Owners of large radio-controlled model aircraft need to steer a retractable nose wheel on the ground. The steering drive has to travel with the gear as it folds. We need a steering servo with its mounting bracket, sold as a ready-to-fit set. It plugs into the gear's trunnion and turns the strut through a short link. We make the servo as well as the bracket, so that owners can get spares for both.

The set taxis on grass and tarmac, with vibration, dust and splashes. A wheel caught in a rut can stall it. The owner changes the servo with hand tools and leaves the bracket in the gear.

Fixed interfaces:
- The trunnion has a 12.7 mm socket, 14 mm deep, with its own clamp. The strut's 6.35 mm steering pin turns on the socket's axis, and the set must provide its bearing.
- The servo's output is parallel to that pin, 50 mm away. The link picks up about 16 mm from the output's axis.
- The bracket takes any standard servo: 40 × 20 mm body, 4-40 screws at 49 × 10 mm. The output takes standard horns: 25 teeth, 5.9 mm.
- The receiver gives 4.8 V and 50 Hz pulses on three 0.64 mm pins at 2.54 mm.

| Target | Limit |
|---|---|
| Volume | 2,000 sets a year |
| Factory cost | €30 a set, tooling spread over 10,000 sets |
| Size without lead, horn sweeping | 110 × 45 × 50 mm |
| Mass | 100 g |
| Stall torque; link force | 0.29 N·m; 18 N |
| Power at stall | 3.1 W |
| Speed, unloaded | 60° in 0.25 s |
| Travel | ±45° on 1 to 2 ms pulses; at least ±75° on extended pulses |
| Free play at the horn | 2° |
| Air temperature | −10 to 60 °C |

---

**What the wheel asks of the servo**

The link pulls 18 N at about 16 mm, which is the 0.29 N·m stall torque. It pulls above the bracket, so it also tips the servo. Landing loads go from the strut into the trunnion, but a kick at the wheel comes back through the link into the gears.

**A ratio with little room**

3.1 W at 4.8 V is 0.65 A. A 17 × 18 mm brushed can motor, rated 0.6 A and 1.6 mN·m stalled at 4.5 V, has 7.5 Ω. With 0.1 Ω in the bridge it stalls at 4.8/7.6 = 0.63 A and 1.68 mN·m, and turns at about 13,400 rpm unloaded.

Sixty degrees in 0.25 s is 40 rpm, so the ratio may be 335 at most. At 90% a stage over four stages, the torque needs 0.29/(0.00168 × 0.656) = 263 at least. I take 264.

| Stage | Teeth | Module | Centres |
|---|---|---|---|
| Motor to gear 1 | 11 : 61 | 0.25 | 9 mm |
| Gear 1 to gear 2 | 12 : 48 | 0.3 | 9 mm |
| Gear 2 to gear 3 | 10 : 35 | 0.4 | 9 mm |
| Gear 3 to output | 10 : 34 | 0.5 | 11 mm |

Three stages would save a gear and lose less, so 237 to 1 would do. With the last stage kept at 3.4, though, the other two need about 8.3 each. That is 11 teeth into 92, a 23 mm wheel at module 0.25, and the case is 17.8 mm wide inside.

**Folding the train over the motor**

The train runs back and forth between two pins, so output and motor stand only 20 mm apart. Gears 1 and 3 share the pin between them. Gear 2 turns above the motor's pinion, on a pin in a small tower that bridges the pinion. Its hollow drum covers the tower.

The potentiometer sits under the output and reads it 1:1. A geared potentiometer would add a mesh's play to the reading. A floating clip joins the two, so gear loads don't reach the potentiometer's shaft. A tab on the output gear meets stops at ±95°, before the track ends at 110°.

**Teeth and bearings at stall**

Gear 3 carries 95 mN·m on a 2.5 mm pitch radius, so the last mesh sees 38 N. I estimate about 50 MPa in the tooth roots, still to be tested. Acetal yields at some 40 MPa at 60 °C, so the last mesh needs wider or metal teeth. Unfilled acetal can be moulded with both rows of teeth in one piece. Metal wheels would be stronger, but four cut gears a set work against the €30.

| Output bearings | For | Against |
|---|---|---|
| Two ball bearings | less friction | dearer, taller |
| Two bronze rings, 8 × 6 × 2 mm | one turned part used twice | needs running play |

At 18 N on the horn, the upper ring carries about 36 N from the link and 10 N from the mesh. Over 6 × 1.8 mm, inside the bore's chamfer, that is 4.3 MPa, and the output never turns faster than 51 rpm. Cost decides for bronze. The journals have 0.08 mm of play. Between 20 and 60 °C the acetal neck grows by 5.92 × 110e-6 × 40 = 0.03 mm. The other 0.05 mm is for damp, mould tolerance and the horn screw's spreading; a hot, damp run must show that it stays free.

**A bracket from a plate and a plug**

| Bracket | Result |
|---|---|
| Milled in one piece | about 88% of a 95.5 × 26 × 15 mm blank becomes chips |
| Aluminium plate and boss | about 24 g lighter, but the steel pin needs a separate bush |
| Steel plate with welded steel boss | about 36 g; the boss is the pin's bearing |

The mass limit allows steel. The boss is 12.64 mm across, 12.67 mm painted, and 12 mm long. Its 6.38 mm bore is reamed after welding, because the heat moves it.

The plate's weakest parts are the two 2.75 mm rails beside the servo window. The link acts 19.4 mm above the plate's middle. With the sideways tipping shared by both ends, each rail sees 7.5 N at 44.75 mm, or 81 MPa. Sideways, each rail takes 5.6 N over half that length, which adds 33 MPa. That makes some 115 MPa against the steel's 235 MPa. A 2 mm plate would come to about 230 MPa, so I take 3 mm. Fatigue at the window's 0.8 mm corners is still to be worked out.

The servo's lugs wear rubber sleeves. Brass eyelets, 3 mm long, stop the bolts, so tightening squeezes the rubber by a set amount.

**Materials and processes**

| Pieces | Material | Process | What it asks of the shape |
|---|---|---|---|
| Plate | S235 | laser cut, 3 mm | flat, rounded corners |
| Boss | S235 | turned | spigot for the weld |
| Three case parts | PA6-GF30 | injection moulded | walls about 1 mm, draft |
| Gears 1 to 3, output gear, clip, horn | acetal | injection moulded | gate scars where nothing runs |
| Pinion | brass C360 | sawn from drawn pinion wire | constant section |
| Bearing rings | phosphor bronze | turned | one design for both places |
| Sleeves, grommet | NBR | moulded | undercuts that strip |
| Board | FR4 | etched, placed, reflowed | parts on one side |

At 2,000 sets a year, small moulds pay for these shapes. A stamping die for the plate would not, so it is laser cut. Motor, potentiometer, gear pins, eyelets, plug and fasteners are bought.

**One board, one lead**

The board lies in the bottom cover. The motor's tabs and the potentiometer's legs are soldered straight into it, so the lead's own three wires are the only ones inside. The three-wire lead leaves through a rubber grommet that grips it. Notches in the plate's window let grommet and lead pass when the servo is lowered in.

**Building and changing it**

1. Weld the boss into the plate, dress the bead, ream the bore and paint all but the bore.
2. Slide gear 1 under the tower's roof and press in both pins. From below, fit potentiometer, motor, grommet and board, and solder.
3. From above, drive the motor screws and add gear 2, the output gear and gear 3. Close both covers with four long screws from below.
4. Push on the sleeves and eyelets. Pass the plug through the window, lower the servo in and bolt it down. The horn goes on last.

To change a servo, the owner frees the link, unplugs the lead, takes out four bolts and lifts it. The boss stays in the trunnion.

**Check against the brief**

| Target | Verdict |
|---|---|
| Trunnion, pin, 50 mm centres, link | met for the centres, the pin (6.38 mm on 6.35) and the link (outer horn hole at 15.9 mm); the painted boss, 12.67 mm in 12.7, has only 0.03 mm to spare and is to be tested with a gauge, and masked if the paint binds |
| Standard servo and horn | met: 40.5 × 20.5 mm window, 49 × 10 mm holes, 25-tooth spline |
| Receiver | plug met: three sockets at 2.54 mm for 0.64 mm pins; response to pulses to be tested |
| Volume | met by processes with small tooling, at about 8 sets a working day |
| €30 a set | not costed, and needs quotes for moulds and bought parts before release; served by bronze rings, brushed motor, acetal gears and laser cutting |
| 110 × 45 × 50 mm | met: 95.5 × 37.6 × 42.8 mm |
| 100 g | met: about 85 g, estimated |
| 0.29 N·m and 18 N | to be tested; calculated with no margin at 20 °C, and missed at 60 °C, where the winding's higher resistance leaves 0.25 N·m; the ratio must rise to about 303, which the speed allows, and the last mesh needs its stronger teeth |
| 3.1 W | to be tested; 0.63 A for the motor plus 10 mA gives 3.1 W, but about 3.5 W at −10 °C, so the controller must limit the current |
| 60° in 0.25 s | to be tested; 0.20 s calculated |
| Travel | ±90° between the stops; response to pulses to be tested |
| 2° of play | to be tested; about 1.5° estimated |
| −10 to 60 °C, dust, splashes | to be tested |

Weak spots still open:
- The play holds only if the moulds' bores and journals are brought to size within 0.02 mm after the first shots.
- The output has no seal beyond its close bearing; one has to be added against splashes and dust.
- There is no servo saver, so a hard kick at the wheel goes into acetal teeth. It takes a sprung link or horn, not drawn yet.
- The boss is plain, and the trunnion's clamp alone keeps it from turning or lifting. I have to ask the gear's maker how much it holds.
- The controller's program is still to be written. It must keep commands inside the stops, limit the current and cut it in a long stall.
- The horn's inner holes give finer steering but raise the link force. At 6.6 mm it is 44 N, so full loads belong on the outer hole.

design.py (build123d, millimetres) builds the pieces and their assembly, and ends with product, the parts list, where each made piece names the folder of its shop programs. Its other words: bodies: what moves as one, the first standing still; joins: how the copies of a body hold; joints: a tree, each at 0 in the pose drawn; couples: gears, screws, belts and cables; cables: drawn only; order: each copy with the way it comes from, and how far; show: about six seconds of the product at work; stands: false if it is held, hung or bolted down; mounted: what a wall, door or bench holds; part_of: the larger machine; yearly: how many are made in a year; spec: the ratings, loads, sizes and flows of such a product; drives: what moves each axis; tools: tool points with their payload. Part 1 of 2:

FILE: design.py
"""Standard hobby servo in a nose-gear steering bracket."""

from math import acos, cos, degrees, pi, radians, sin, tan

from build123d import *


# The three case parts share one origin: the middle of the servo's underside. Levels (_Z) count from there.

# Bracket
PLATE_T = 3
PLATE_TOP_Z = 24.2
PLATE_Z = PLATE_TOP_Z - PLATE_T
PLATE_CORNER_R = 1.2
FRAME_W, FRAME_END_X, SHOULDER_X = 26, 29, -32
ARM_W, ARM_END_X = 14, -66.5
WINDOW_L, WINDOW_W, WINDOW_R = 40.5, 20.5, 0.8  # for a standard 40 x 20 servo
NOTCHES = [(7.2, -21.4), (3.8, -23)]  # width and end; they let the grommet and the bent lead through
BOLT_X, BOLT_Y, BOLT_HOLE = 24.5, 5, 3.2  # standard servo pattern, 49 x 10
BOSS_D, BOSS_L = 12.64, 12  # 12.67 over its paint; plugs into a 1/2 in trunnion bore, whose own clamp takes the steering reaction
BOSS_BORE = 6.38  # running fit on a 1/4 in steering pin; reamed after welding
BOSS_CHAMFER = 0.3
SPIGOT_D, SPIGOT_HOLE = 8.8, 9
BEAD_D, BEAD_TOP_D, BEAD_H, BEAD_R = 13, 11.4, 0.4, 1.5  # the weld, dressed flat

# Axes
OUT_X = -9.8
BOSS_X = OUT_X - 50
TRAVEL, STOP_ANGLE = 90, 95  # to each side; the potentiometer's track ends at 110

# Gear train: module, pinion's teeth, wheel's teeth, from the motor to the output; 264 to 1
STAGES = [(0.25, 11, 61), (0.3, 12, 48), (0.4, 10, 35), (0.5, 10, 34)]
PRESSURE_ANGLE = 20
SHIFT = 0.35  # pinions outward, wheels inward
TOOTH_DEPTH = 2.3  # in modules; the mating tips clear the round roots
BACKLASH = 0.05  # at each mesh, shared by the two gears
PIN_PLAY = 0.05  # of the gears on their pins; the moulds' bores, seats and journals are brought to size after the first shots, within 0.02
BUSH_PLAY = 0.08  # of the output's neck and post in their bronze rings, with room for heat, damp and the horn screw's spreading
CENTRES = [m * (a + b) / 2 for m, a, b in STAGES]
RATIOS = [b / a for m, a, b in STAGES]
MID_X = OUT_X + CENTRES[3]
MOTOR_X = MID_X + CENTRES[0]

# Case
CASE_L, CASE_W, CASE_R = 39.5, 19.8, 1.5  # at the upper seam
WALL, DRAFT, FIT = 1.0, 0.5, 0.05
LOW_SEAM_Z, SEAM_Z = 5, 22.3
FLARE = (SEAM_Z - LOW_SEAM_Z) * tan(radians(DRAFT))
SCREW_X, SCREW_Y = 17.5, 7.65  # case screws
CASE_SCREW_D, CASE_SCREW_L, CASE_SCREW_Z = 1.7, 26, 1.45
CASE_SCREW_HOLE, CASE_SCREW_PILOT = 1.9, 1.45
POST_R = 1.85  # corner posts
LEAD_IN, PIN_LEAD_IN = 0.3, 0.2
ROOT_R = 0.3  # inside corners of the mouldings

# Bottom cover
COVER_EDGE_R = 0.7
RECESS_R, RECESS_H, HEAD_BORE = 2.1, 1.3, 3.4
STEP_R, STEP_Z = 3.0, 2.4  # wall over the corner recesses
REST_X, REST_Y, REST_D = 6.5, 6.8, 1.6  # pads under the board
TONGUE_L, TONGUE_T, TONGUE_H = 0.9, 0.95, 1.2  # locate it in the middle case

# Middle case, inside
DECK_Z = 20.8
LIP_W, LIP_H = 0.9, 0.9
RIB_X, RIB_T, RIB_Y = 3.1, 0.9, 6.3
POST_TOP_Z, THRUST_R = 26.5, 3.9
TOWER_D, TOWER_CUT, ROOF_D = 7.2, 1.0, 4.8
ROOF_Z, ROOF_T, TOWER_TOP_Z = 24.7, 1.2, 28
PIN_BOSS_D, POT_BOSS_D = 3.2, 3.6
MOTOR_ROOM, MOTOR_SCREW_HOLE, MOTOR_SEAT_D, MOTOR_SEAT_Z = 0.15, 2.2, 4.2, 22.2
MOTOR_RIB_R, MOTOR_RIB_Z, MOTOR_RIB_NOSE, MOTOR_GRIP = 0.6, 8, 1.5, 0.02  # four ribs grip the can, so that it doesn't rock on its screws

# Top case
SHOULDER_Z, TOP_Z, TURRET_Z = 33.9, 34.5, 36
NOSE_X, NOSE_Z = -17.7, 30.4  # the bevel at the output's end
SLOPE_X, SLOPE_Z = 2.5, 31.3  # where the shoulder starts to fall, and where it ends
TOP_EDGE_R, PLATFORM_EDGE_R = 0.6, 0.2
PLATFORM_X0, PLATFORM_X1, PLATFORM_W = -17.6, 0.9, 16.8
SCALLOP_X, SCALLOP_R = 2.8, 3.3
DIMPLE_X, DIMPLE_Y, DIMPLE_R, DIMPLE_DEPTH = -1.4, 5.8, 2, 0.35
HUMP_X0, HUMP_X1, HUMP_FOOT_X, HUMP_FOOT_Z, HUMP_W = 2.2, 13.7, 16.4, 31.5, 16.2
LABEL_RIM, LABEL_DEPTH = 0.7, 0.2
TURRET_FOOT_D, TURRET_TOP_D, TURRET_R, TURRET_BLEND_R, TURRET_HOLE = 13.6, 10.4, 2, 1.5, 6.6
LUG_Z, LUG_T, LUG_W, LUG_END_X, LUG_SLOT = 25, 1.6, 16, 26.6, 4.2  # inside the sleeves
GUSSET_T, GUSSET_TOP_Z, GUSSET_END_X = 1.2, 29.6, 23.5
PILOT_TOP_Z = 29.4
STOP_R0, STOP_R1, STOP_ARC, STOP_Z = 4.7, 7, 28, 30.2
WHEEL_ROOM = 0.2  # round the output gear's teeth

# Lug sleeves
SLEEVE_WALL, SLEEVE_X, SLEEVE_R = 0.8, 19.9, 1.0
SLEEVE_W = LUG_W + 2 * SLEEVE_WALL
SLEEVE_LIP = 0.5  # where it runs up to the case
SLEEVE_FOOT_X0, SLEEVE_FOOT_X1, SLEEVE_FOOT_H = 21.3, 28.3, 1.2
SLEEVE_TOP_Z = LUG_Z + LUG_T + SLEEVE_WALL

# Gears and their pins
PIN_D, PIN_PRESS = 1.5, 0.015  # each pin is pressed into the deck, and its upper end is a push fit in the top case
GEAR_BORE = PIN_D + PIN_PLAY
LONG_PIN_L, LONG_PIN_Z = 11.8, 21.3
SHORT_PIN_L, SHORT_PIN_Z = 7.8, 25.9
PIN_END_ROOM = 0.1
END_PLAY, HEAD_ROOM = 0.05, 0.2  # under and over each gear; wheels that overlap lie 0.4 or more apart
PINION_Z, PINION_H, PINION_BORE = 22.2, 2, 1.5
GEAR1_Z, GEAR1_FACE, GEAR1_TEETH_H, GEAR1_HUB_D = 22.7, 1, 2.8, 3
GEAR2_Z, GEAR2_FACE, GEAR2_H = 24.2, 1.2, 8.3
DRUM_D, DRUM_BORE, DRUM_H = 9.8, 7.8, 5.1
GEAR3_Z, GEAR3_FACE, GEAR3_H, GEAR3_DISH_D, GEAR3_DISH = 25.8, 2.3, 6.7, 9, 1.1
GEAR1_H = GEAR3_Z - END_PLAY - GEAR1_Z
GATES, WELL_D, WELL_DEPTH = 3, 1.6, 0.2  # gears 1 and 2 are each fed by a ring of pin gates, whose scars lie in wells
GEAR1_GATE_R, GEAR2_GATE_R = 2.7, 5

# Output gear and its bearings
OUTPUT_Z, OUT_TEETH_Z, OUT_FACE = 24.7, GEAR3_Z, 4
OUT_HUB_D, OUT_RIM_D, OUT_WEB_Z = 10.4, 12.8, 28.45
COLLAR_D, OUT_CORE_D, OUT_CORE_Z = 7, 3.4, 32
TAB_R, TAB_ARC, TAB_H = 6.6, 24, 2.5
SPLINE_TEETH, SPLINE_D, SPLINE_ROOT_D = 25, 5.9, 5.4  # 25-tooth standard servo spline
SPLINE_Z, SPLINE_TOP_Z = 36.2, 39.6
RING_D, RING_BORE, RING_H, RING_PRESS, RING_CHAMFER = 8, 6, 2, 0.04, 0.2  # the lower ring and the upper bush are alike
POST_D = NECK_D = RING_BORE - BUSH_PLAY
BUSH_Z = 33
CLIP_D, CLIP_FLATS, CLIP_T, CLIP_FLOAT = 6.9, 5.2, 1.65, 0.3
CLIP_RIB_R, CLIP_GRIP = 0.3, 0.015

# Horn
HORN_ANGLE = 3 * 360 / SPLINE_TEETH
HORN_Z, HORN_TOP_Z, HORN_T, HUB_D = 36.5, 42.1, 2, 8.4
ARM_ROOT_W, ARM_TIP_W, ARM_TIP_R, ARM_BLEND_R = 9.4, 3.8, 1.3, 1.2
LONG_ARM, LONG_FIRST, LONG_PITCH = 18.8, 7.2, 2.9
SHORT_ARM, SHORT_FIRST, SHORT_PITCH = 17.4, 6.6, 2.8
HORN_HOLES, HORN_HOLE_D = 4, 1.4
CROWN_D, CROWN_BORE, CROWN_H, CROWN_R = 9, 6.2, 0.6, 0.8
HORN_SCREW_D, HORN_SCREW_L, HORN_SCREW_Z = 2.6, 10, 40.6
HORN_SEAT_D, HORN_SEAT_H = 3.8, 0.2  # the screw clamps this land; the spline's gate scar lies outside it
HORN_SCREW_HOLE, HORN_SCREW_PILOT = 2.8, 2.1
SPLINE_PRESS = 0.04  # the horn is pushed on and doesn't rock

# Motor
MOTOR_D, MOTOR_L, MOTOR_CAP_L = 17, 18, 2.5
MOTOR_BOSS_D, MOTOR_BOSS_H, MOTOR_TAIL_D = 5, 1, 4
MOTOR_SHAFT_D, KNURL_ROOT_D, KNURL_D, KNURL_RIBS = 1.5, 1.52, 1.59, 6  # the knurl grips the pinion
MOTOR_SCREW_Y, MOTOR_SCREW_D, MOTOR_SCREW_L = 5.75, 2, 2.5  # 1.1 enters at the longest; the motor takes 1.2
MOTOR_SCREW_HEAD_D, MOTOR_SCREW_HEAD_H = 4, 0.8
MOTOR_TAB_X, MOTOR_TAB_W, MOTOR_TAB_T, MOTOR_TAB_L = 5.5, 1.2, 0.3, 1.5

# Potentiometer
POT_D, POT_H, POT_BUSH_D, POT_BUSH_H = 12, 4.5, 4, 3.5
POT_SHAFT_D, POT_FLATS, POT_SHAFT_TOP_Z = 3, 1.8, 29.5
POT_EAR_R, POT_EAR_ANGLE, POT_EAR_T, POT_SCREW_L = 8.2, 38, 0.6, 5
POT_EAR = (POT_EAR_R * cos(radians(POT_EAR_ANGLE)), POT_EAR_R * sin(radians(POT_EAR_ANGLE)))
POT_LEG_Y, POT_LEG_PITCH, POT_LEG_D, POT_LEG_END_Z = -5, 2.5, 0.6, 1.3

# Board
BOARD_L, BOARD_W, BOARD_T, BOARD_Z = 37, 15.8, 0.8, 1.8
BOARD_NOTCH_R, BOARD_TAIL_HOLE, TAB_HOLE, WIRE_HOLE = 3.3, 4.6, 1.5, 0.9
LEAD_PAD_X, LEAD_PAD_PITCH = -13, 2

# Lead, grommet and plug
WIRE_D, LEAD_Z = 1.1, 6.5
GROMMET_W, GROMMET_H, GROMMET_RIM, GROMMET_FLANGE_T, GROMMET_BOOT_L = 5.4, 3, 0.6, 1, 2
GROMMET_SQUEEZE, GROMMET_GRIP = 0.3, 0.2  # in its notch and on the lead
PINCH_RIBS, PINCH_PITCH, PINCH_R, PINCH = 3, 1.1, 0.4, 0.15  # ribs across both faces of the slot take a pull on the lead
GROMMET_SLOT = (3 * WIRE_D - GROMMET_GRIP, WIRE_D - GROMMET_GRIP)
GROMMET_X = -CASE_L / 2 - FLARE + WALL / 2
PLUG_L, PLUG_W, PLUG_T, PLUG_PITCH = 13, 7.6, 2.6, 2.54  # for 0.64 square pins at 2.54
CONTACT_L, CONTACT_W, CONTACT_PIN = 9.5, 1.7, 0.64
PLUG_COLLAR_L, PLUG_COLLAR = 2.5, 0.25
PLUG_KEY_L, PLUG_KEY_H, PLUG_KEY_T = 6.5, 1.1, 0.8
PLUG_AT, PLUG_HEADING, PLUG_UP = (-79.4, 5.7, 6), (-0.96, -0.24, -0.17), (-0.06, -0.42, 0.9)
# The middle wire's way from the grommet to the plug: x, y, z and the ribbon's roll
LEAD_WAY = [
    (-23, 0, 6.5, 0), (-28.5, 0.3, 5.9, 0), (-35, 1.2, 6.2, 10), (-41.5, 3, 8.4, 35), (-47, 5, 10.7, 65), (-53, 6.6, 11.3, 85),
    (-59.8, 7.2, 10.8, 90), (-64.9, 5.1, 10.7, 90), (-67, 0, 10.8, 90), (-65, -5, 11.2, 90), (-59.5, -7.3, 11.2, 90),
    (-53.5, -8.6, 10.3, 90), (-47, -9.7, 9.2, 90), (-38.7, -10.5, 8.8, 90), (-28, -11.2, 8.6, 90), (-17, -11.7, 8.2, 90),
    (-7, -12.2, 7, 90), (1, -12.4, 6.6, 90), (11, -12.5, 6.7, 90), (18.5, -11.8, 7.4, 90), (22.8, -8.7, 8.4, 90),
    (24.1, -3.3, 8.5, 90), (23.7, 2, 8.5, 90), (21.8, 7.6, 8.3, 90), (17.6, 11.1, 8.1, 90), (8, 12.3, 8.7, 90),
    (-14, 12.5, 11.5, 90), (-34, 12, 14, 90), (-47, 11.3, 13.3, 90), (-60, 10, 9.8, 85),
]

# Mounting bolts, 4-40 UNC
BOLT_D, BOLT_PITCH, BOLT_L, BOLT_HEAD_D, BOLT_KEY = 2.85, 0.635, 11.1, 4.65, 2.38
NUT_FLATS, NUT_HEX_H, NUT_H = 6.35, 2.3, 3.6
WASHER_D, WASHER_BORE, WASHER_T = 6, 3, 0.5
EYELET_D, EYELET_BORE, EYELET_L, EYELET_FLANGE_D, EYELET_FLANGE_T = 3.4, 3, 3, 5, 0.2
WASHER_Z = PLATE_TOP_Z + EYELET_L  # the bolts close on the eyelets, which squeezes the sleeves by a quarter

ON_FLOOR = (Align.CENTER, Align.CENTER, Align.MIN)
HANGING = (Align.CENTER, Align.CENTER, Align.MAX)
FROM_BACK = (Align.MIN, Align.CENTER, Align.CENTER)
CORNERS = [(i * SCREW_X, j * SCREW_Y) for i in (-1, 1) for j in (-1, 1)]
BOLTS = [(i * BOLT_X, j * BOLT_Y) for i in (-1, 1) for j in (-1, 1)]


def level(z):
    return Plane.XY.offset(z)


def polar(r, angle):
    return r * cos(radians(angle)), r * sin(radians(angle))


def mouth(d, size, opens_up=False):
    """Cuts a 45 degree lead-in for a hole of diameter d at the current locations."""
    Cone(d / 2 + size, d / 2, size, align=ON_FLOOR, rotation=(180 * opens_up, 0, 0), mode=Mode.SUBTRACT)


def rims(builder, z, *radii):
    """The circular edges at a level that have these radii."""
    return [e for e in builder.edges().filter_by(GeomType.CIRCLE) if abs(e.center().Z - z) < 1e-3 and any(abs(e.radius - r) < 1e-3 for r in radii)]


def case_outline(z, grow=0.0):
    """The case's rounded rectangle, larger or smaller by grow a side."""
    with BuildSketch(level(z)) as outline:
        RectangleRounded(CASE_L + 2 * grow, CASE_W + 2 * grow, max(CASE_R + grow, 0.3))
    return outline.sketch


def corner_blocks(z, radius):
    """Four blocks that fill the corners and are rounded about the case screws."""
    side = 10
    with BuildSketch(level(z)) as blocks:
        with GridLocations(2 * (SCREW_X - radius) + side, 2 * (SCREW_Y - radius) + side, 2, 2):
            RectangleRounded(side, side, radius)
    return blocks.sketch


def room_outline(z, grow, post_r, ribs=False):
    """The inside of the case, between its corner posts."""
    with BuildSketch(level(z)) as room:
        Rectangle(CASE_L + 2 * (grow - WALL), CASE_W + 2 * (grow - WALL))
        add(corner_blocks(0, post_r), mode=Mode.SUBTRACT)
        if ribs:
            with Locations((RIB_X, CASE_W / 2), (RIB_X, -CASE_W / 2)):
                Rectangle(RIB_T, CASE_W - 2 * RIB_Y, mode=Mode.SUBTRACT)
    return room.sketch


def room_body(z0, z1, grow, post_r, ribs=False):
    """The room from its mouth at z0 to z1, drafted, and rounded where posts and ribs meet the walls."""
    with BuildPart() as room:
        extrude(room_outline(z0, grow, post_r, ribs), z1 - z0, taper=DRAFT)
        reach = grow - WALL - ROOT_R
        upright = [e for e in room.edges() if abs((e % 0.5).Z) > 0.9]
        fillet([e for e in upright if abs(e.center().X) > CASE_L / 2 + reach or abs(e.center().Y) > CASE_W / 2 + reach], 1.5 * ROOT_R)
    return room.part


def side_profile(points):
    with BuildSketch(Plane.XZ) as profile:
        Polygon(*points, align=None)
    return profile.sketch


def sector(z, x, r0, r1, start, end):
    with BuildSketch(level(z)) as piece:
        with BuildLine():
            outer = CenterArc((x, 0), r1, start, end - start)
            inner = CenterArc((x, 0), r0, start, end - start)
            Line(inner @ 0, outer @ 0)
            Line(inner @ 1, outer @ 1)
        make_face()
    return piece.sketch


def double_d(z, d, flats, turn=0):
    with BuildSketch(level(z)) as section:
        Circle(d / 2)
        Rectangle(d + 1, flats, rotation=turn, mode=Mode.INTERSECT)
    return section.sketch


def lug_outline(z):
    """Both lugs, with a slot for each bolt that opens toward the end."""
    with BuildSketch(level(z)) as lugs:
        RectangleRounded(2 * LUG_END_X, LUG_W, 0.5)
        with GridLocations(2 * BOLT_X + LUG_SLOT, 2 * BOLT_Y, 2, 2):
            SlotCenterToCenter(LUG_SLOT, LUG_SLOT, mode=Mode.SUBTRACT)
    return lugs.sketch


def gate_wells(radius):
    """Cuts the ring of wells in a gear's underside."""
    with PolarLocations(radius, GATES):
        Cone(WELL_D / 2, WELL_D / 2 - WELL_DEPTH, WELL_DEPTH, align=ON_FLOOR, mode=Mode.SUBTRACT)


def tip_radius(module, teeth, shift):
    return module * (teeth / 2 + 1 + shift)


def gear_outline(z, module, teeth, shift, phase=0.0):
    """Involute spur teeth; each root is one full round that runs into both flanks without a notch. At phase 0 a tooth points along +x."""
    alpha, pitch = radians(PRESSURE_ANGLE), 360 / teeth
    tip = tip_radius(module, teeth, shift)
    root = tip - TOOTH_DEPTH * module
    base = module * teeth / 2 * cos(alpha)

    def lean(r):
        return acos(min(base / r, 1))

    def half(r):
        return degrees((pi / 2 + 2 * shift * tan(alpha) - BACKLASH / module / 2) / teeth + tan(alpha) - alpha - tan(lean(r)) + lean(r))

    # the foot is where the root's round is tangent to the flank, at the base circle or above it
    foot = root
    for _ in range(4):
        gap = radians(pitch / 2 - half(foot))
        foot = max(base, root / (cos(gap) - sin(gap) * tan(pi / 4 - (gap + lean(foot)) / 2)))
    middle = 0.6 * foot + 0.4 * tip

    with BuildSketch(level(z)) as outline:
        with BuildLine():
            for k in range(teeth):
                at = (k + phase) * pitch
                for side in (-1, 1):
                    ThreePointArc(*(polar(r, at + side * half(r)) for r in (foot, middle, tip)))
                Line(polar(tip, at - half(tip)), polar(tip, at + half(tip)))
                ThreePointArc(polar(foot, at + half(foot)), polar(root, at + pitch / 2), polar(foot, at + pitch - half(foot)))
        make_face()
    return outline.sketch


def pinion_outline(z, stage):
    module, teeth, _ = STAGES[stage]
    return gear_outline(z, module, teeth, SHIFT)


def wheel_outline(z, stage, phase=0.0):
    module, _, teeth = STAGES[stage]
    return gear_outline(z, module, teeth, -SHIFT, phase)


def spline_outline(z, play=0.0):
    pitch = 360 / SPLINE_TEETH
    tooth = [(SPLINE_ROOT_D, -0.4), (SPLINE_D, -0.1), (SPLINE_D, 0.1), (SPLINE_ROOT_D, 0.4)]
    with BuildSketch(level(z)) as outline:
        Polygon(*(polar((d + play) / 2, (k + part) * pitch) for k in range(SPLINE_TEETH) for d, part in tooth), align=None)
    return outline.sketch


def make_plate():
    with BuildPart() as plate:
        with BuildSketch() as outline:
            edge = [(FRAME_END_X, FRAME_W / 2), (SHOULDER_X, FRAME_W / 2), (SHOULDER_X, ARM_W / 2), (ARM_END_X, ARM_W / 2)]
            Polygon(*edge, *[(x, -y) for x, y in reversed(edge)], align=None)
            fillet(outline.vertices(), PLATE_CORNER_R)
        extrude(amount=PLATE_T)
        with BuildSketch():
            RectangleRounded(WINDOW_L, WINDOW_W, WINDOW_R)
            for width, end in NOTCHES:
                with Locations((end / 2, 0)):
                    RectangleRounded(-end, width, WINDOW_R)
            with Locations(*BOLTS):
                Circle(BOLT_HOLE / 2)
            with Locations((BOSS_X, 0)):
                Circle(SPIGOT_HOLE / 2)
        extrude(amount=PLATE_T, mode=Mode.SUBTRACT)
    return plate.part


def make_boss():
    """Its shoulder lies on z = 0. The spigot's end is fused down into the plate, and stands on it as a weld bead."""
    with BuildPart() as boss:
        Cylinder(BOSS_D / 2, BOSS_L, align=HANGING)
        Cylinder(SPIGOT_D / 2, PLATE_T, align=ON_FLOOR)
        with Locations((0, 0, PLATE_T)):
            Cone(BEAD_D / 2, BEAD_TOP_D / 2, BEAD_H, align=ON_FLOOR)
        fillet(boss.faces().sort_by(Axis.Z)[-1].edges(), BEAD_R)
        Hole(BOSS_BORE / 2)
        chamfer(boss.faces().sort_by(Axis.Z)[0].edges(), BOSS_CHAMFER)
    return boss.part


def make_bottom_cover():
    with BuildPart() as well:
        add(room_body(STEP_Z, WALL, FLARE - FIT, STEP_R))
        fillet(well.faces().sort_by(Axis.Z)[0].edges(), ROOT_R)
    with BuildPart() as cover:
        extrude(case_outline(LOW_SEAM_Z, FLARE), -LOW_SEAM_Z, taper=2 * DRAFT)
        fillet(cover.faces().sort_by(Axis.Z)[0].edges(), COVER_EDGE_R)
        # the room, with a step over each corner recess
        add(room_body(LOW_SEAM_Z, STEP_Z, FLARE, POST_R), mode=Mode.SUBTRACT)
        add(well.part, mode=Mode.SUBTRACT)
        with Locations((0, 0, WALL)), GridLocations(2 * REST_X, 2 * REST_Y, 2, 2):
            Cylinder(REST_D / 2, BOARD_Z - WALL, align=ON_FLOOR)
        # screw recesses
        extrude(corner_blocks(0, RECESS_R), RECESS_H, mode=Mode.SUBTRACT)
        with Locations(*CORNERS):
            Cylinder(HEAD_BORE / 2, CASE_SCREW_Z, align=ON_FLOOR, mode=Mode.SUBTRACT)
            Hole(CASE_SCREW_HOLE / 2)
        # four tongues stand between the middle case's corner posts and its ribs
        first, last = POST_R - SCREW_X + 2 * FIT, RIB_X - RIB_T / 2 - 2 * FIT
        inner = CASE_W / 2 + FLARE - WALL - FIT - TONGUE_T
        with Locations(((first + last) / 2, 0, WALL)), GridLocations(last - first - TONGUE_L, 2 * inner + TONGUE_T + WALL / 2, 2, 2):
            Box(TONGUE_L, TONGUE_T + WALL / 2, LOW_SEAM_Z - WALL, align=ON_FLOOR)
        with BuildSketch(level(LOW_SEAM_Z)), Locations(((first + last) / 2, 0)), GridLocations(last - first - TONGUE_L, 2 * inner + TONGUE_T, 2, 2):
            RectangleRounded(TONGUE_L, TONGUE_T, ROOT_R)
        extrude(amount=TONGUE_H)
        chamfer(cover.edges().group_by(Axis.Z)[-1], PIN_LEAD_IN)
    return cover.part


def make_middle_case():
    gear1_reach = tip_radius(STAGES[0][0], STAGES[0][2], -SHIFT) + 0.2
    with BuildPart() as room:
        add(room_body(LOW_SEAM_Z, DECK_Z, FLARE, POST_R, ribs=True))
        fillet(room.faces().sort_by(Axis.Z)[-1].edges(), ROOT_R)
        with Locations((MOTOR_X, 0, LOW_SEAM_Z)):
            Cone(MOTOR_D / 2 + MOTOR_ROOM + FLARE, MOTOR_D / 2 + MOTOR_ROOM, DECK_Z - ROOT_R - LOW_SEAM_Z, align=ON_FLOOR)
    with BuildPart() as case:
        extrude(case_outline(LOW_SEAM_Z, FLARE), SEAM_Z - LOW_SEAM_Z, taper=DRAFT)
        add(room.part, mode=Mode.SUBTRACT)
        with Locations((GROMMET_X, 0, LOW_SEAM_Z)):
            Box(3 * WALL, GROMMET_W, GROMMET_H, align=ON_FLOOR, mode=Mode.SUBTRACT)
        # ribs that grip the motor, each with a nose to lead it in
        with Locations((MOTOR_X, 0, MOTOR_RIB_Z)), PolarLocations(MOTOR_D / 2 + MOTOR_RIB_R - MOTOR_GRIP, 4, 45):
            Cylinder(MOTOR_RIB_R, DECK_Z - MOTOR_RIB_Z, align=ON_FLOOR)
            Cone(MOTOR_RIB_R - LEAD_IN, MOTOR_RIB_R, MOTOR_RIB_NOSE, align=HANGING)
        # lip that locates the top case; it is open where gear 1 slides in
        with BuildSketch(level(SEAM_Z)):
            add(case_outline(0, -WALL - FIT))
            add(case_outline(0, -WALL - FIT - LIP_W), mode=Mode.SUBTRACT)
            add(corner_blocks(0, POST_R + LEAD_IN), mode=Mode.SUBTRACT)
            with Locations((MID_X, 0)):
                Rectangle(2 * gear1_reach, CASE_W, mode=Mode.SUBTRACT)
        extrude(amount=LIP_H, taper=5)
        # hollow post for the output's ring and the potentiometer's bush; the ring stands on three ribs
        with Locations((OUT_X, 0, SEAM_Z)):
            Cylinder(POST_D / 2, POST_TOP_Z - SEAM_Z, align=ON_FLOOR)
        chamfer(case.faces().sort_by(Axis.Z)[-1].edges(), LEAD_IN)
        fillet(rims(case, SEAM_Z, POST_D / 2), ROOT_R)
        with Locations((OUT_X, 0, SEAM_Z)), PolarLocations(0, 3, 60):
            Box(THRUST_R, RIB_T, OUTPUT_Z - END_PLAY - SEAM_Z, align=(Align.MIN, Align.CENTER, Align.MIN))
        with Locations((OUT_X, 0, DECK_Z)):
            Hole((POT_BUSH_D + FIT) / 2)
            mouth(POT_BUSH_D + FIT, PIN_LEAD_IN)
        # the tower that bridges the pinion, and the seats of the motor screws
        with BuildSketch(level(SEAM_Z)):
            with Locations((MOTOR_X, 0)):
                Circle(TOWER_D / 2)
            split(bisect_by=Plane.YZ.offset(MOTOR_X - TOWER_CUT))
        extrude(amount=ROOF_Z + ROOF_T - SEAM_Z, taper=DRAFT)
        with Locations((MOTOR_X, 0, ROOF_Z)):
            Cylinder(ROOF_D / 2, ROOF_T, align=ON_FLOOR)
            Cylinder(PIN_BOSS_D / 2, TOWER_TOP_Z - ROOF_Z, align=ON_FLOOR)
            Cylinder((MOTOR_BOSS_D + FIT) / 2, ROOF_Z - DECK_Z, align=HANGING, mode=Mode.SUBTRACT)
        with Locations((MOTOR_X, 0, DECK_Z)):
            mouth(MOTOR_BOSS_D + FIT, PIN_LEAD_IN)
        with Locations((MOTOR_X, MOTOR_SCREW_Y, SEAM_Z), (MOTOR_X, -MOTOR_SCREW_Y, SEAM_Z)):
            Cylinder(MOTOR_SEAT_D / 2, SEAM_Z - MOTOR_SEAT_Z, align=HANGING, mode=Mode.SUBTRACT)
            Hole(MOTOR_SCREW_HOLE / 2)
        # pin seats
        with Locations((MID_X, 0, SEAM_Z)):
            Cylinder(PIN_BOSS_D / 2, GEAR1_Z - END_PLAY - SEAM_Z, align=ON_FLOOR)
        with Locations((MID_X, 0, LONG_PIN_Z), (MOTOR_X, 0, SHORT_PIN_Z)):
            Cylinder((PIN_D - PIN_PRESS) / 2, SHORT_PIN_L, align=ON_FLOOR, mode=Mode.SUBTRACT)
        with Locations((MID_X, 0, GEAR1_Z - END_PLAY), (MOTOR_X, 0, TOWER_TOP_Z)):
            mouth(PIN_D - PIN_PRESS, LEAD_IN, opens_up=True)
        # boss for the potentiometer's ear
        with BuildSketch(level(DECK_Z - POT_H + POT_EAR_T)), Locations((OUT_X + POT_EAR[0], POT_EAR[1])):
            Circle(POT_BOSS_D / 2)
        extrude(amount=POT_H - POT_EAR_T, taper=-2 * DRAFT)
        with Locations((OUT_X + POT_EAR[0], POT_EAR[1], SEAM_Z)):
            Hole(CASE_SCREW_PILOT / 2)
        with Locations(*[(x, y, LOW_SEAM_Z) for x, y in CORNERS]):
            Cone(CASE_SCREW_HOLE / 2, CASE_SCREW_HOLE / 2 + FLARE, SEAM_Z - LOW_SEAM_Z, align=ON_FLOOR, mode=Mode.SUBTRACT)
    return case.part


def roof_profile(inset):
    """The top case from the side: a bevelled nose, a flat and a falling shoulder."""
    end = CASE_L / 2
    with BuildSketch(Plane.XZ.offset(-CASE_W)) as profile:
        Polygon((-end - 1, 0), (end + 1, 0), (end + 1, SLOPE_Z - (SHOULDER_Z - SLOPE_Z) / (end - SLOPE_X)), (SLOPE_X, SHOULDER_Z), (NOSE_X, SHOULDER_Z), (-end - 1, NOSE_Z - (SHOULDER_Z - NOSE_Z) / (end + NOSE_X)), align=None)
        if inset:
            offset(amount=-inset, kind=Kind.INTERSECTION)
    return profile.sketch


def hump_profile(inset):
    foot_z = HUMP_FOOT_Z - 2 * inset
    lean = (HUMP_FOOT_X - HUMP_X1) / (TOP_Z - HUMP_FOOT_Z)
    top_z, top_x = TOP_Z - inset * (1 + LABEL_DEPTH / WALL), HUMP_X1 - inset / 4
    return side_profile([(HUMP_X0 + inset, foot_z), (top_x + lean * (top_z - foot_z), foot_z), (top_x, top_z), (HUMP_X0 + inset, top_z)])


def make_top_case():
    wheel_reach = tip_radius(STAGES[3][0], STAGES[3][2], -SHIFT) + WHEEL_ROOM
    between_posts = room_body(SEAM_Z, TOP_Z, 0, POST_R - 0.1)
    with BuildPart() as under_hump:
        extrude(hump_profile(WALL), HUMP_W / 2 - WALL, both=True)
        add(between_posts, mode=Mode.INTERSECT)
    with BuildPart() as room:
        add(between_posts)
        extrude(roof_profile(WALL), 2 * CASE_W, mode=Mode.INTERSECT)
        fillet([e for e in room.edges() if e.center().Z > SEAM_Z + FIT and abs((e % 0.5).Z) < 0.9], ROOT_R)
        add(under_hump.part)
        with Locations((OUT_X, 0, SEAM_Z)):
            Cone(wheel_reach + (STOP_Z - SEAM_Z) * tan(radians(DRAFT)), wheel_reach, STOP_Z - SEAM_Z, align=ON_FLOOR)
    with BuildPart() as case:
        # shell, drafted both ways from the lugs' underside
        extrude(case_outline(LUG_Z), TOP_Z - LUG_Z, taper=DRAFT)
        extrude(roof_profile(0), 2 * CASE_W, mode=Mode.INTERSECT)
        roof = [f for f in case.faces() if 0.9 < f.normal_at().Z]
        fillet([e for f in roof for e in f.edges() if abs(e.center().Y) > 1 or e.center().X > CASE_L / 3], TOP_EDGE_R)
        extrude(case_outline(LUG_Z), SEAM_Z - LUG_Z, taper=DRAFT)
        # platform with its scallop, two dimples and the turret
        with BuildSketch(level(SHOULDER_Z)):
            with Locations(((PLATFORM_X0 + PLATFORM_X1) / 2, 0)):
                RectangleRounded(PLATFORM_X1 - PLATFORM_X0, PLATFORM_W, TOP_EDGE_R)
            with Locations((SCALLOP_X, 0)):
                Circle(SCALLOP_R, mode=Mode.SUBTRACT)
        extrude(amount=TOP_Z - SHOULDER_Z, taper=15)
        fillet(case.faces().sort_by(Axis.Z)[-1].edges(), PLATFORM_EDGE_R)
        with Locations((OUT_X, 0, TOP_Z)):
            Cone(TURRET_FOOT_D / 2, TURRET_TOP_D / 2, TURRET_Z - TOP_Z, align=ON_FLOOR)
        fillet(case.faces().sort_by(Axis.Z)[-1].edges(), TURRET_R)
        fillet(rims(case, TOP_Z, TURRET_FOOT_D / 2), TURRET_BLEND_R)
        with Locations((DIMPLE_X, 0, TOP_Z + DIMPLE_R - DIMPLE_DEPTH)), GridLocations(0, 2 * DIMPLE_Y, 1, 2):
            Sphere(DIMPLE_R, mode=Mode.SUBTRACT)
        # hump with the label's recess
        extrude(hump_profile(0), HUMP_W / 2, both=True)
        with Locations((HUMP_X0 + LABEL_RIM, 0, TOP_Z)):
            Box(HUMP_FOOT_X, HUMP_W - 2 * LABEL_RIM, LABEL_DEPTH, align=(Align.MIN, Align.CENTER, Align.MAX), mode=Mode.SUBTRACT)
        # slotted lugs, each with a gusset
        extrude(lug_outline(LUG_Z), LUG_T)
        wall = CASE_L / 2 - WALL / 4
        for way in (-1, 1):
            extrude(side_profile([(way * wall, LUG_Z + LUG_T), (way * GUSSET_END_X, LUG_Z + LUG_T), (way * wall, GUSSET_TOP_Z)]), GUSSET_T / 2, both=True)
        add(room.part, mode=Mode.SUBTRACT)
        # seat of the upper bush, and the two stops
        with Locations((OUT_X, 0, SHOULDER_Z - WALL)):
            Cylinder(RING_D / 2, BUSH_Z + RING_H - SHOULDER_Z + WALL, align=ON_FLOOR, mode=Mode.SUBTRACT)
            mouth(RING_D, LEAD_IN)
            Hole(TURRET_HOLE / 2)
        face = 180 - STOP_ANGLE - TAB_ARC / 2
        for start in (face - STOP_ARC, -face):
            extrude(sector(STOP_Z, OUT_X, STOP_R0, STOP_R1, start, start + STOP_ARC), SHOULDER_Z - WALL / 2 - STOP_Z)
        # sockets for the gear pins
        for x, z, end in ((MID_X, GEAR3_Z + GEAR3_H - GEAR3_DISH, LONG_PIN_Z + LONG_PIN_L), (MOTOR_X, GEAR2_Z + GEAR2_H, SHORT_PIN_Z + SHORT_PIN_L)):
            with Locations((x, 0, z + HEAD_ROOM)):
                Cylinder(PIN_BOSS_D / 2, SHOULDER_Z - WALL / 2 - z, align=ON_FLOOR)
                Cylinder(PIN_D / 2, end + PIN_END_ROOM - z - HEAD_ROOM, align=ON_FLOOR, mode=Mode.SUBTRACT)
                mouth(PIN_D, LEAD_IN)
        with Locations(*[(x, y, SEAM_Z) for x, y in CORNERS]):
            Cylinder(CASE_SCREW_PILOT / 2, PILOT_TOP_Z - SEAM_Z, align=ON_FLOOR, mode=Mode.SUBTRACT)
            mouth(CASE_SCREW_PILOT, LEAD_IN)
    return case.part


def make_lug_sleeve():
    """Its underside lies on z = 0, midway between the two bolts; the pocket opens toward -x. Rubber fills the lug's slots round the eyelets."""
    height = SLEEVE_TOP_Z - PLATE_TOP_Z
    back, front = SLEEVE_X - BOLT_X, LUG_END_X + SLEEVE_WALL - BOLT_X
    with BuildPart() as sleeve:
        with BuildSketch():
            with Locations(((SLEEVE_FOOT_X0 + SLEEVE_FOOT_X1) / 2 - BOLT_X, 0)):
                RectangleRounded(SLEEVE_FOOT_X1 - SLEEVE_FOOT_X0, SLEEVE_W, SLEEVE_R)
        extrude(amount=SLEEVE_FOOT_H)
        fillet(sleeve.faces().sort_by(Axis.Z)[-1].edges(), 0.6)
        with BuildSketch(level(SLEEVE_WALL)) as upper:
            with Locations(((back + front) / 2, 0)):
                Rectangle(front - back, SLEEVE_W)
            fillet(upper.vertices().group_by(Axis.X)[-1], SLEEVE_R)
        extrude(amount=height - SLEEVE_WALL)
        fillet(sleeve.faces().sort_by(Axis.Z)[-1].edges(), 0.35)
        lip = [(back, height - SLEEVE_LIP), (back + 3 * SLEEVE_LIP, height - SLEEVE_LIP / 2), (back + SLEEVE_LIP / 2, height + SLEEVE_LIP), (back, height + SLEEVE_LIP)]
        extrude(side_profile(lip), LUG_W / 2, both=True)
        # the lug's pocket, and the notch for its gusset
        with BuildSketch(level(SLEEVE_WALL)), Locations((-BOLT_X, 0)):
            add(lug_outline(0))
        extrude(amount=LUG_T, mode=Mode.SUBTRACT)
        with Locations((-BOLT_X, 0, SLEEVE_WALL + LUG_T)):
            Box(2 * GUSSET_END_X, GUSSET_T + 2 * FIT, height, align=ON_FLOOR, mode=Mode.SUBTRACT)
        with GridLocations(0, 2 * BOLT_Y, 1, 2):
            Hole(EYELET_D / 2)
    return sleeve.part


def make_lead_grommet():
    """The lead runs along x through its middle; the boot lies inside the case."""
    gap = WALL + 2 * FIT
    with BuildPart() as grommet:
        Box(gap, GROMMET_W + GROMMET_SQUEEZE, GROMMET_H + GROMMET_SQUEEZE)
        for x, length in ((gap / 2, GROMMET_BOOT_L), (-gap / 2, -GROMMET_FLANGE_T)):
            with BuildSketch(Plane.YZ.offset(x)):
                RectangleRounded(GROMMET_W + 2 * GROMMET_RIM, GROMMET_H + 2 * GROMMET_RIM, GROMMET_RIM)
            extrude(amount=length)
        with BuildSketch(Plane.YZ):
            SlotOverall(*GROMMET_SLOT)
        extrude(amount=gap + GROMMET_BOOT_L, both=True, mode=Mode.SUBTRACT)
        with BuildSketch(Plane.XZ), Locations(((GROMMET_BOOT_L - GROMMET_FLANGE_T) / 2, 0)):
            with GridLocations(PINCH_PITCH, GROMMET_SLOT[1] + 2 * (PINCH_R - PINCH), PINCH_RIBS, 2):
                Circle(PINCH_R)
        extrude(amount=GROMMET_SLOT[0] / 2, both=True)
    return grommet.part


def make_pinion():
    with BuildPart() as pinion:
        extrude(pinion_outline(0, 0), PINION_H)
        Hole(PINION_BORE / 2)
    return pinion.part


def make_gear_1():
    with BuildPart() as gear:
        extrude(wheel_outline(0, 0), GEAR1_FACE)
        extrude(pinion_outline(GEAR1_FACE, 1), GEAR1_TEETH_H - GEAR1_FACE)
        Cylinder(GEAR1_HUB_D / 2, GEAR1_H, align=ON_FLOOR)
        with Locations((0, 0, GEAR1_H)):
            CounterSinkHole(GEAR_BORE / 2, GEAR_BORE / 2 + LEAD_IN)
        gate_wells(GEAR1_GATE_R)
    return gear.part


def make_gear_2():
    """A drum between wheel and pinion covers the deck's tower."""
    hollow = TOWER_TOP_Z + END_PLAY - GEAR2_Z
    with BuildPart() as gear:
        extrude(wheel_outline(0, 1, phase=0.5), GEAR2_FACE)
        with Locations((0, 0, GEAR2_FACE)):
            Cone(DRUM_D / 2 + FIT, DRUM_D / 2, DRUM_H - GEAR2_FACE, align=ON_FLOOR)
        extrude(pinion_outline(DRUM_H, 2), GEAR2_H - DRUM_H)
        Cone(DRUM_BORE / 2 + FIT, DRUM_BORE / 2, hollow, align=ON_FLOOR, mode=Mode.SUBTRACT)
        fillet(rims(gear, GEAR2_FACE, DRUM_D / 2 + FIT) + rims(gear, hollow, DRUM_BORE / 2) + rims(gear, DRUM_H, DRUM_D / 2), 1.5 * ROOT_R)
        with Locations((0, 0, hollow)):
            Hole(GEAR_BORE / 2)
            mouth(GEAR_BORE, LEAD_IN)
        gate_wells(GEAR2_GATE_R)
    return gear.part


def make_gear_3():
    """The dish takes the top case's pin socket and the scars of the gates."""
    with BuildPart() as gear:
        extrude(pinion_outline(0, 3), GEAR3_H - GEAR3_FACE)
        extrude(wheel_outline(GEAR3_H - GEAR3_FACE, 2, phase=0.5), GEAR3_FACE)
        with Locations((0, 0, GEAR3_H)):
            Cone(GEAR3_DISH_D / 2, GEAR3_DISH_D / 2 + LEAD_IN, GEAR3_DISH, align=HANGING, mode=Mode.SUBTRACT)
        Hole(GEAR_BORE / 2)
        mouth(GEAR_BORE, LEAD_IN)
    return gear.part


def make_output_gear():
    """Wheel, stop tab, neck and spline in one; z = 0 is the end of its lower hub."""
    teeth, web, top = OUT_TEETH_Z - OUTPUT_Z, OUT_WEB_Z - OUTPUT_Z, OUT_TEETH_Z + OUT_FACE - OUTPUT_Z
    collar, journal = BUSH_Z - HEAD_ROOM - OUTPUT_Z, BUSH_Z + RING_H - OUTPUT_Z
    neck, end = SPLINE_Z - OUTPUT_Z, SPLINE_TOP_Z - OUTPUT_Z
    with BuildPart() as gear:
        extrude(spline_outline(neck), end - neck)
        Cone(SPLINE_ROOT_D / 2 - FIT + end, SPLINE_ROOT_D / 2 - FIT, end, align=ON_FLOOR, mode=Mode.INTERSECT)
        with Locations((0, 0, journal)):
            Cylinder(NECK_D / 2, journal, align=HANGING)
            Cone(NECK_D / 2, (NECK_D + SPLINE_D) / 4, neck - journal, align=ON_FLOOR)
        extrude(wheel_outline(teeth, 3, phase=0.5), OUT_FACE)
        Cone(OUT_RIM_D / 2 + FIT, OUT_RIM_D / 2, web, align=ON_FLOOR, mode=Mode.SUBTRACT)
        Cone(OUT_HUB_D / 2, OUT_HUB_D / 2 + FIT, web, align=ON_FLOOR)
        with Locations((0, 0, top)):
            Cone(COLLAR_D / 2 + FIT, COLLAR_D / 2, collar - top, align=ON_FLOOR)
        fillet(rims(gear, web, OUT_RIM_D / 2, OUT_HUB_D / 2 + FIT), 1.5 * ROOT_R)
        fillet(rims(gear, top, COLLAR_D / 2 + FIT), ROOT_R)
        extrude(sector(top, 0, NECK_D / 2, TAB_R, 180 - TAB_ARC / 2, 180 + TAB_ARC / 2), TAB_H)
        # seats of the ring and the drive clip, and the horn screw's hole
        Cylinder(RING_D / 2, RING_H, align=ON_FLOOR, mode=Mode.SUBTRACT)
        mouth(RING_D, LEAD_IN)
        extrude(double_d(RING_H, CLIP_D + CLIP_FLOAT, CLIP_FLATS + FIT, 90), web - RING_H, mode=Mode.SUBTRACT)
        Cone(OUT_CORE_D / 2 + 2 * FIT, OUT_CORE_D / 2, OUT_CORE_Z - OUTPUT_Z, align=ON_FLOOR, mode=Mode.SUBTRACT)
        with Locations((0, 0, end)):
            CounterSinkHole(HORN_SCREW_PILOT / 2, HORN_SCREW_HOLE / 2, counter_sink_angle=60)
    return gear.part


def make_drive_clip():
    """An Oldham coupling: it slides along x on the potentiometer's flats and along y in the gear, so no gear load reaches the shaft. Light ribs take out the lash."""
    with BuildPart() as clip:
        extrude(double_d(0, CLIP_D, CLIP_FLATS, 90), CLIP_T)
        extrude(double_d(0, POT_SHAFT_D + CLIP_FLOAT, POT_FLATS + FIT), CLIP_T, mode=Mode.SUBTRACT)
        chamfer(clip.faces().sort_by(Axis.Z)[0].inner_wires()[0].edges(), LEAD_IN)
        chamfer(clip.faces().sort_by(Axis.Z)[-1].outer_wire().edges(), LEAD_IN)
        with Locations((0, 0, LEAD_IN)), GridLocations(POT_SHAFT_D / 2, POT_FLATS + 2 * (CLIP_RIB_R - CLIP_GRIP), 2, 2):
            Cylinder(CLIP_RIB_R, CLIP_T - LEAD_IN, align=ON_FLOOR)
        with GridLocations(CLIP_FLATS + FIT - 2 * (CLIP_RIB_R - CLIP_GRIP), CLIP_D / 2, 2, 2):
            Cylinder(CLIP_RIB_R, CLIP_T - LEAD_IN, align=ON_FLOOR)
    return clip.part


def make_lower_ring():
    with BuildPart() as ring:
        Cylinder((RING_D + RING_PRESS) / 2, RING_H, align=ON_FLOOR)
        Hole(RING_BORE / 2)
        chamfer(ring.faces().sort_by(Axis.Z)[-1].edges(), RING_CHAMFER)
    return ring.part


def make_upper_bush():
    """The same bronze ring, pressed into the turret up to its shoulder."""
    return make_lower_ring()


def make_horn():
    """z = 0 is the hub's underside; the long arms lie along x."""
    top = HORN_TOP_Z - HORN_Z
    with BuildPart() as horn:
        with BuildSketch(level(top - HORN_T)) as cross:
            for reach, turn in ((LONG_ARM, 0), (SHORT_ARM, 90)):
                side = [(reach, ARM_TIP_W / 2), (0, ARM_ROOT_W / 2), (-reach, ARM_TIP_W / 2)]
                Polygon(*side, *[(-x, -y) for x, y in side], align=None, rotation=turn)
            fillet([v for v in cross.vertices() if Vector(v).length > ARM_ROOT_W], ARM_TIP_R)
            fillet([v for v in cross.vertices() if Vector(v).length < ARM_ROOT_W], ARM_BLEND_R)
            for first, pitch, turn in ((LONG_FIRST, LONG_PITCH, 0), (SHORT_FIRST, SHORT_PITCH, 90)):
                for k in range(HORN_HOLES):
                    with PolarLocations(first + k * pitch, 2, turn):
                        Circle(HORN_HOLE_D / 2, mode=Mode.SUBTRACT)
        extrude(amount=HORN_T)
        Cone(HUB_D / 2 - FIT, HUB_D / 2, top - HORN_T, align=ON_FLOOR)
        with Locations((0, 0, top)):
            Cone(CROWN_D / 2, CROWN_D / 2 - CROWN_H, CROWN_H, align=ON_FLOOR)
        fillet(horn.faces().sort_by(Axis.Z)[-1].edges(), CROWN_R)
        extrude(spline_outline(0, -SPLINE_PRESS), SPLINE_TOP_Z + HORN_SEAT_H - HORN_Z, mode=Mode.SUBTRACT)
        with Locations((0, 0, SPLINE_TOP_Z - HORN_Z)):
            Cylinder(HORN_SEAT_D / 2, HORN_SEAT_H, align=ON_FLOOR)
        with Locations((0, 0, top + CROWN_H)):
            CounterBoreHole(HORN_SCREW_HOLE / 2, CROWN_BORE / 2, HORN_TOP_Z + CROWN_H - HORN_SCREW_Z)
        Cone(SPLINE_D / 2 + 0.15, SPLINE_D / 2 - 0.35, 0.5, align=ON_FLOOR, mode=Mode.SUBTRACT)
    return horn.part


LEAD_PADS = [(LEAD_PAD_X, k * LEAD_PAD_PITCH) for k in (-1, 0, 1)]  # signal, supply, ground
POT_PADS = [(OUT_X + k * POT_LEG_PITCH, POT_LEG_Y) for k in (-1, 0, 1)]
MOTOR_PADS = [(MOTOR_X + k * MOTOR_TAB_X, 0) for k in (-1, 1)]


def make_board():
    with BuildPart() as board:
        with BuildSketch():
            Rectangle(BOARD_L, BOARD_W)
            add(corner_blocks(0, BOARD_NOTCH_R), mode=Mode.SUBTRACT)
        extrude(amount=BOARD_T)
        with Locations((MOTOR_X, 0)):
            Hole(BOARD_TAIL_HOLE / 2)
        with Locations(*MOTOR_PADS):
            Hole(TAB_HOLE / 2)
        with Locations(*LEAD_PADS, *POT_PADS):
            Hole(WIRE_HOLE / 2)
    return board.part


# Bought parts


def make_motor():
    """Its front face lies on z = 0."""
    with BuildPart() as motor:
        Cylinder(MOTOR_D / 2, MOTOR_L - MOTOR_CAP_L, align=HANGING)
        fillet(motor.faces().sort_by(Axis.Z)[-1].edges(), 0.8)
        Cylinder(MOTOR_D / 2 - 0.2, MOTOR_L, align=HANGING)
        Cylinder(MOTOR_BOSS_D / 2, MOTOR_BOSS_H, align=ON_FLOOR)
        with Locations((0, 0, -MOTOR_L)):
            Cylinder(MOTOR_TAIL_D / 2, MOTOR_BOSS_H, align=HANGING)
            with GridLocations(2 * MOTOR_TAB_X, 0, 2, 1):
                Box(MOTOR_TAB_T, MOTOR_TAB_W, MOTOR_TAB_L, align=HANGING)
            Cylinder(MOTOR_SHAFT_D / 2 + 0.02, 2 * MOTOR_L, align=ON_FLOOR, mode=Mode.SUBTRACT)
        with GridLocations(0, 2 * MOTOR_SCREW_Y, 1, 2):
            Cylinder(MOTOR_SCREW_D / 2, 2, align=HANGING, mode=Mode.SUBTRACT)
    return motor.part


def make_motor_shaft():
    with BuildPart() as shaft:
        with Locations((0, 0, END_PLAY - MOTOR_L)):
            Cylinder(MOTOR_SHAFT_D / 2, MOTOR_L - END_PLAY + PINION_Z - DECK_Z, align=ON_FLOOR)
        with Locations((0, 0, PINION_Z - DECK_Z)):
            Cylinder(KNURL_ROOT_D / 2, PINION_H, align=ON_FLOOR)
        chamfer(shaft.faces().sort_by(Axis.Z)[-1].edges(), 0.15)
        with Locations((0, 0, PINION_Z - DECK_Z)), PolarLocations(KNURL_D / 2 - 0.1, KNURL_RIBS):
            Cylinder(0.1, PINION_H - LEAD_IN, align=ON_FLOOR)
    return shaft.part


def make_potentiometer():
    """Its front face lies on z = 0."""
    with BuildPart() as pot:
        Cylinder(POT_D / 2, POT_H, align=HANGING)
        Cylinder(POT_BUSH_D / 2, POT_BUSH_H, align=ON_FLOOR)
        chamfer(pot.faces().sort_by(Axis.Z)[-1].edges(), LEAD_IN)
        with BuildSketch(level(-POT_H)):
            SlotCenterPoint((0.75 * POT_EAR[0], 0.75 * POT_EAR[1]), POT_EAR, POT_BOSS_D)
            with Locations(POT_EAR):
                Circle(CASE_SCREW_HOLE / 2, mode=Mode.SUBTRACT)
        extrude(amount=POT_EAR_T)
        with Locations(*[(x - OUT_X, y, -POT_H) for x, y in POT_PADS]):
            Cylinder(POT_LEG_D / 2, DECK_Z - POT_H - POT_LEG_END_Z, align=HANGING)
        with Locations((0, 0, -POT_H / 2)):
            Cylinder(POT_SHAFT_D / 2 + 0.02, 2 * POT_H, align=ON_FLOOR, mode=Mode.SUBTRACT)
    return pot.part

def make_potentiometer_shaft():
    flats = POST_TOP_Z - LEAD_IN - DECK_Z
    with BuildPart() as shaft:
        with Locations((0, 0, flats)):
            Cylinder(POT_SHAFT_D / 2, flats + POT_H / 2 - END_PLAY, align=HANGING)
        extrude(double_d(flats, POT_SHAFT_D, POT_FLATS), POT_SHAFT_TOP_Z - DECK_Z - flats)
        chamfer(shaft.faces().sort_by(Axis.Z)[-1].edges(), LEAD_IN)
    return shaft.part


def make_plug():
    """The wires enter at x = 0; the key stands on the signal side, +z."""
    with BuildPart() as plug:
        Box(PLUG_L, PLUG_T, PLUG_W, align=FROM_BACK)
        chamfer(plug.edges().filter_by(Axis.X), 0.3)
        Box(PLUG_COLLAR_L, PLUG_T + PLUG_COLLAR, PLUG_W + 2 * PLUG_COLLAR, align=FROM_BACK)
        with Locations((PLUG_L, -PLUG_KEY_T / 2, PLUG_W / 2)):
            Box(PLUG_KEY_L, PLUG_KEY_T, PLUG_KEY_H, align=(Align.MAX, Align.CENTER, Align.MIN))
        with Locations(*[(0, 0, k * PLUG_PITCH) for k in (-1, 0, 1)]):
            Box(PLUG_COLLAR_L + CONTACT_L, CONTACT_W, CONTACT_W, align=FROM_BACK, mode=Mode.SUBTRACT)
            Box(PLUG_L, CONTACT_PIN + PIN_LEAD_IN, CONTACT_PIN + PIN_LEAD_IN, align=FROM_BACK, mode=Mode.SUBTRACT)
    return plug.part


def make_plug_contact():
    with BuildPart() as contact:
        Box(CONTACT_L, CONTACT_W, CONTACT_W, align=FROM_BACK)
        with Locations((CONTACT_L / 3, 0, 0)):
            Box(CONTACT_L, CONTACT_PIN, CONTACT_PIN, align=FROM_BACK, mode=Mode.SUBTRACT)
    return contact.part


def make_pin(length):
    with BuildPart() as pin:
        Cylinder(PIN_D / 2, length, align=ON_FLOOR)
        chamfer(pin.edges().filter_by(GeomType.CIRCLE), 0.15)
    return pin.part


def make_pan_screw(d, length, head_d, head_h, point):
    """A cross-recessed pan head; point is the length of a tapping screw's tip."""
    with BuildPart() as screw:
        Cylinder(head_d / 2, head_h, align=ON_FLOOR)
        fillet(screw.faces().sort_by(Axis.Z)[-1].edges(), 0.58 * head_h)
        Cylinder(d / 2, length - point, align=HANGING)
        with Locations((0, 0, point - length)):
            Cone(max(d - point, 0.2 * d) / 2, d / 2, point, align=HANGING)
        with BuildSketch(level(head_h)):
            Rectangle(0.55 * head_d, 0.14 * head_d)
            Rectangle(0.14 * head_d, 0.55 * head_d)
        extrude(amount=-0.55 * head_h, mode=Mode.SUBTRACT)
    return screw.part


def make_tapping_screw(d, length):
    return make_pan_screw(d, length, 1.9 * d, 0.83 * d, 0.8 * d)


def make_cap_screw():
    with BuildPart() as screw:
        Cylinder(BOLT_HEAD_D / 2, BOLT_D, align=ON_FLOOR)
        fillet(screw.faces().sort_by(Axis.Z)[-1].edges(), 0.35)
        Cylinder(BOLT_D / 2, BOLT_L, align=HANGING)
        chamfer(screw.faces().sort_by(Axis.Z)[0].edges(), 0.35)
        with BuildSketch(level(BOLT_D)):
            RegularPolygon(BOLT_KEY / 2, 6, major_radius=False)
        extrude(amount=-0.55 * BOLT_D, mode=Mode.SUBTRACT)
        with Locations((0, 0, BOLT_D)):
            mouth(BOLT_KEY - 0.1, LEAD_IN, opens_up=True)
    return screw.part


def make_lock_nut():
    with BuildPart() as nut:
        with BuildSketch():
            RegularPolygon(NUT_FLATS / 2, 6, major_radius=False)
        extrude(amount=NUT_HEX_H)
        Cone(NUT_FLATS / 2 + 1.5 * NUT_HEX_H, NUT_FLATS / 2 - FIT, NUT_HEX_H, align=ON_FLOOR, mode=Mode.INTERSECT)
        Cylinder(NUT_FLATS / 2 - 0.15, NUT_H, align=ON_FLOOR)
        fillet(nut.faces().sort_by(Axis.Z)[-1].edges(), 0.9)
        Hole(BOLT_D / 2)
    return nut.part


def make_eyelet():
    with BuildPart() as eyelet:
        Cylinder(EYELET_FLANGE_D / 2, EYELET_FLANGE_T, align=ON_FLOOR)
        Cylinder(EYELET_D / 2, EYELET_L, align=ON_FLOOR)
        Hole(EYELET_BORE / 2)
    return eyelet.part


def make_washer():
    with BuildPart() as washer:
        Cylinder(WASHER_D / 2, WASHER_T, align=ON_FLOOR)
        Hole(WASHER_BORE / 2)
    return washer.part


PLUG_PLANE = Plane(PLUG_AT, x_dir=PLUG_HEADING, z_dir=Vector(PLUG_HEADING).cross(Vector(PLUG_UP).cross(Vector(PLUG_HEADING))))


def wire_way(k):
    """Points and directions of one wire of the flat lead: 1 signal, 0 supply, -1 ground."""
    up, out = Vector(0, 0, 1), Vector(-1, 0, 0)
    pad = Vector(*LEAD_PADS[1 - k], BOARD_Z + BOARD_T)
    way = [(pad, up), (Vector(GROMMET_X + WALL / 2 + GROMMET_BOOT_L, -k * WIRE_D, LEAD_Z), out)]
    middle = [Vector(GROMMET_X, 0, LEAD_Z), *(Vector(p[:3]) for p in LEAD_WAY), PLUG_PLANE.origin]
    for before, here, after, (*_, roll) in zip(middle, middle[1:], middle[2:], LEAD_WAY):
        heading = ((after - here).normalized() + (here - before).normalized()).normalized()
        left = up.cross(heading).normalized()
        across = left * cos(radians(roll)) + heading.cross(left) * sin(radians(roll))
        way.append((here + across * (k * WIRE_D), heading))
    way.append((PLUG_PLANE.from_local_coords((-10, 0, k * WIRE_D)), PLUG_PLANE.x_dir))
    way.append((PLUG_PLANE.from_local_coords((PLUG_COLLAR_L, 0, k * PLUG_PITCH)), PLUG_PLANE.x_dir))
    return [["frame", [round(v, 3) for v in point], [round(v, 3) for v in heading]] for point, heading in way]


if __name__ == "__main__":
    sleeve, cap_screw, washer, lock_nut = make_lug_sleeve(), make_cap_screw(), make_washer(), make_lock_nut()
    case_screw = make_tapping_screw(CASE_SCREW_D, CASE_SCREW_L)
    motor_screw = make_pan_screw(MOTOR_SCREW_D, MOTOR_SCREW_L, MOTOR_SCREW_HEAD_D, MOTOR_SCREW_HEAD_H, 0.15)
    contact, eyelet = make_plug_contact(), make_eyelet()
    DOWN = (180, 0, 0)
